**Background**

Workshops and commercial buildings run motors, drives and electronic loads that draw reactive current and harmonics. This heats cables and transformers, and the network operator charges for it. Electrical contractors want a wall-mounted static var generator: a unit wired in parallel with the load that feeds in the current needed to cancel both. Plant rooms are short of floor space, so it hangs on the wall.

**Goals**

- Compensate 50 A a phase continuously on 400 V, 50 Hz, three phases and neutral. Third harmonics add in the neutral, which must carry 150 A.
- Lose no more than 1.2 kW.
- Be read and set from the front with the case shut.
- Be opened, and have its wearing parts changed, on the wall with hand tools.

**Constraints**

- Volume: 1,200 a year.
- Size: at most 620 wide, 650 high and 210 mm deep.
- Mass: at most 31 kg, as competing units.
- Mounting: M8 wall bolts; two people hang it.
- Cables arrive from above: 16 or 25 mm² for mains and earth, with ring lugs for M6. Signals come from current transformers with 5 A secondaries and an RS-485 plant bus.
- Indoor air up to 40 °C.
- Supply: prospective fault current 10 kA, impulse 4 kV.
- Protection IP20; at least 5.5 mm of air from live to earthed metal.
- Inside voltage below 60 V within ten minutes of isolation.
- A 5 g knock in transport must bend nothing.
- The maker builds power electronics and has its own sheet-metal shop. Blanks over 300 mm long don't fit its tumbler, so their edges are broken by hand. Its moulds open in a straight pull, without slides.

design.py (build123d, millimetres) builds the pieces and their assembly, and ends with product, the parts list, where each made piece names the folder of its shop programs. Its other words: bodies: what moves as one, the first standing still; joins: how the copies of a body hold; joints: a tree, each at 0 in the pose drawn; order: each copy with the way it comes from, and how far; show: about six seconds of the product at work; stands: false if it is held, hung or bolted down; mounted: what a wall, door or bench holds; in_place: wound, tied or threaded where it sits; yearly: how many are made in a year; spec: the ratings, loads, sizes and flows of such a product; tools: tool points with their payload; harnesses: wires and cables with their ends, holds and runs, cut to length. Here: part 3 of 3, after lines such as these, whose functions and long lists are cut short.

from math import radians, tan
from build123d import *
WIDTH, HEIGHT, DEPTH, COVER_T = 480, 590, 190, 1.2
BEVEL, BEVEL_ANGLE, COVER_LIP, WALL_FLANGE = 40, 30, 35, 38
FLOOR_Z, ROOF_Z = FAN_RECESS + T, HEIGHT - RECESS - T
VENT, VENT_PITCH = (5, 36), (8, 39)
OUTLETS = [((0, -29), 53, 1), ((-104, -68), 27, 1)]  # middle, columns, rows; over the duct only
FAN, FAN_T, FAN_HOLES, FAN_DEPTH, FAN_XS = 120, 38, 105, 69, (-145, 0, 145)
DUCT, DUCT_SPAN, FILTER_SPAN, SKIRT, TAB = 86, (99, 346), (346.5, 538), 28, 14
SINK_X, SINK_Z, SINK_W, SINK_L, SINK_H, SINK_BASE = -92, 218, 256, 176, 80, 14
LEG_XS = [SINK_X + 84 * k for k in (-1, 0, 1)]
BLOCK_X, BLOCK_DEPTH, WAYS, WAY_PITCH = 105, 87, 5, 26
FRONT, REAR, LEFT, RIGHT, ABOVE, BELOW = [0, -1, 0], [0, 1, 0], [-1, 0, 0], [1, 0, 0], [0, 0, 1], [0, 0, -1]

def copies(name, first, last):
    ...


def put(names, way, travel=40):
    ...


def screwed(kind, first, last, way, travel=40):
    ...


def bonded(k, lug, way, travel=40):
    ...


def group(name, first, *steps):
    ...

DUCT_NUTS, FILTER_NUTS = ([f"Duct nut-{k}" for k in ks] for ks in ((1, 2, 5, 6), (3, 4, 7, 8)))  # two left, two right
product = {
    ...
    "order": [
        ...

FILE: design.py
        put("@deck", FRONT, 200), *screwed("Duct", 1, 2, LEFT), *screwed("Duct", 5, 6, RIGHT),
        put(copies("Grommet", 1, 12), FRONT, 100),  # each lead is laid into its slot, and its grommet pushed home
        put(copies("Lead clip", 1, 3), FRONT, 120), put(copies("Lead clip", 4, 6), FRONT, 120),
        put(copies("Lead screw", 1, 3), FRONT, 120),

        group("filter board", "Filter board-1", put(copies("Board terminal", 6, 21) + copies("Fuse terminal", 1, 3), FRONT)),
        group("control board", "Control board-1", put(["CT terminal-1", "RS485 terminal-1"], FRONT)),
        group("control plate", "Control plate-1", put(copies("Control standoff", 1, 4), REAR, 60),
              put("Power supply-1", REAR), put(copies("Supply screw", 1, 2), LEFT), put("Cable clip-2", LEFT), put("Cable clip-1", RIGHT)),
        group("filter deck", "Filter plate-1", put(FILTER_NUTS[:2], RIGHT), put(FILTER_NUTS[2:], LEFT),
              put(copies("Duct nut", 9, 12) + copies("Board standoff", 14, 21) + copies("Duct earth stud", 1, 2), REAR),
              put("@filter board", FRONT), put(copies("Board screw", 14, 21), FRONT),
              put("@control plate", FRONT), put(copies("Control plate screw", 1, 4), FRONT, 60),
              *bonded(2, "Supply lug-1", FRONT), *bonded(3, "Supply lug-2", FRONT),  # the supply is wired before the board covers it
              put("@control board", FRONT), put(copies("Control board screw", 1, 4), FRONT)),
        put("@filter deck", FRONT, 120), *screwed("Duct", 3, 4, LEFT), *screwed("Duct", 7, 8, RIGHT),

        group("fans", "Fan plate-1", put(copies("Fan nut", 1, 12), BELOW),
              put(copies("Cover nut", 1, 2), RIGHT), put(copies("Cover nut", 5, 6), LEFT),
              *[put([f"Fan frame-{k}", f"Fan rotor-{k}"], ABOVE) for k in (1, 2, 3)],
              put(copies("Fan washer", 1, 12) + copies("Tie mount", 1, 3), ABOVE, 60), put(copies("Fan screw", 1, 12), ABOVE, 60)),
        put("@fans", BELOW, 60), *screwed("End", 1, 4, BELOW, 60),
        *[group(f"bar {k}", f"Terminal bar-{k}", put(f"Terminal stud-{k}", BELOW, 70)) for k in range(1, WAYS + 1)],
        *[group(f"clip {k}", f"Core clip-{k}", put(f"Core nut-{k}", BELOW)) for k in (1, 2)],
        group("top", "Top plate-1", put(copies("Block nut", 1, 4), BELOW), put("Earth stud-1", LEFT),
              put(copies("Cover nut", 3, 4), RIGHT), put(copies("Cover nut", 7, 8), LEFT),
              put("Earth washer-1", RIGHT), put("Earth nut-1", RIGHT),
              put("EMC core-1", BELOW), put("@clip 1", BELOW), put("@clip 2", BELOW), put(copies("Core screw", 1, 2), ABOVE),
              put("Terminal block-1", ABOVE), put(copies("Terminal end cap", 1, 2), ABOVE, 60),
              put(copies("Block screw", 1, 2), ABOVE, 60), *[put(f"@bar {k}", ABOVE, 80) for k in range(1, WAYS + 1)],
              *[put(copies(name, 1, WAYS), ABOVE) for name in ("Bar screw", "Terminal washer", "Terminal nut")],
              put("Terminal cover-1", ABOVE, 60), put(copies("Terminal cover screw", 1, 2), ABOVE, 60)),
        put("@top", ABOVE, 60), *screwed("End", 5, 8, ABOVE, 60), put(copies("Blanking screw", 1, 2), ABOVE, 60),
        put(copies("Fuse", 1, 3) + copies("Ring lug", 1, 12) + ["Neutral link-1"], FRONT, 100),
        *screwed("Contact", 1, 24, FRONT, 100),
        group("tray", "Cable tray-1", put(copies("Ribbon clip", 1, 3) + ["Tie mount-6"], FRONT), put("Edge strip-1", BELOW)),
        put("@tray", FRONT, 100), *screwed("Tray", 1, 3, FRONT, 100),  # its ties are threaded first
        put(copies("Tie mount", 4, 5), RIGHT),

        # The cover is held 200 off while its earth lead is bolted, and the screen's cable clipped and plugged in.
        put("Bond washer-1", LEFT), put("Bond lug-1", LEFT), *screwed("Chassis earth", 1, 1, LEFT),
        put("@cover", FRONT, 220), *screwed("Cover", 1, 4, LEFT), *screwed("Cover", 5, 8, RIGHT),
        put("Badge-1", FRONT), put(["Warning label-1", "Rating label-1", "Serial label-1"], RIGHT),
    ],
    "show": [{"light": True, "seconds": 1.5},
             {"move": {f"fan {k}": 2160 for k in (1, 2, 3)}, "seconds": 4.5, "steady": True}],
    "stands": False,
    "mounted": ["Left wall flange-1", "Right wall flange-1"],
    "spec": {
        "size": [WIDTH + 2 * WALL_FLANGE, DEPTH, HEIGHT],
        "grams": 35200,
        "volts": 400, "amps": 50, "hz": 50, "ka": 10, "bil_kv": 4, "watts_lost": 1000, "cooling": "AF", "ip": "IP20",
        "mates": [*[[stud, "stud M6"] for stud in copies("Terminal stud", 1, WAYS) + ["Earth stud-1"]],
                  *[["Heat sink-1", "sink 17", [x, -DUCT, SINK_Z], FRONT] for x in LEG_XS],
                  ["IGBT module-1", "module 17"]],
        "flows": [{"of": "air", "in": [FAN_XS[1] + 4.5 * VENT_PITCH[0], -FAN_DEPTH, FLOOR_Z + 1],
                   "out": [0, OUTLETS[0][0][1], ROOF_Z - 2]}],
        "swap": {"pull": ABOVE, "grip": "Cover-1", "release": "cables and two lower wall bolts", "live": False, "tools": True},
    },
}
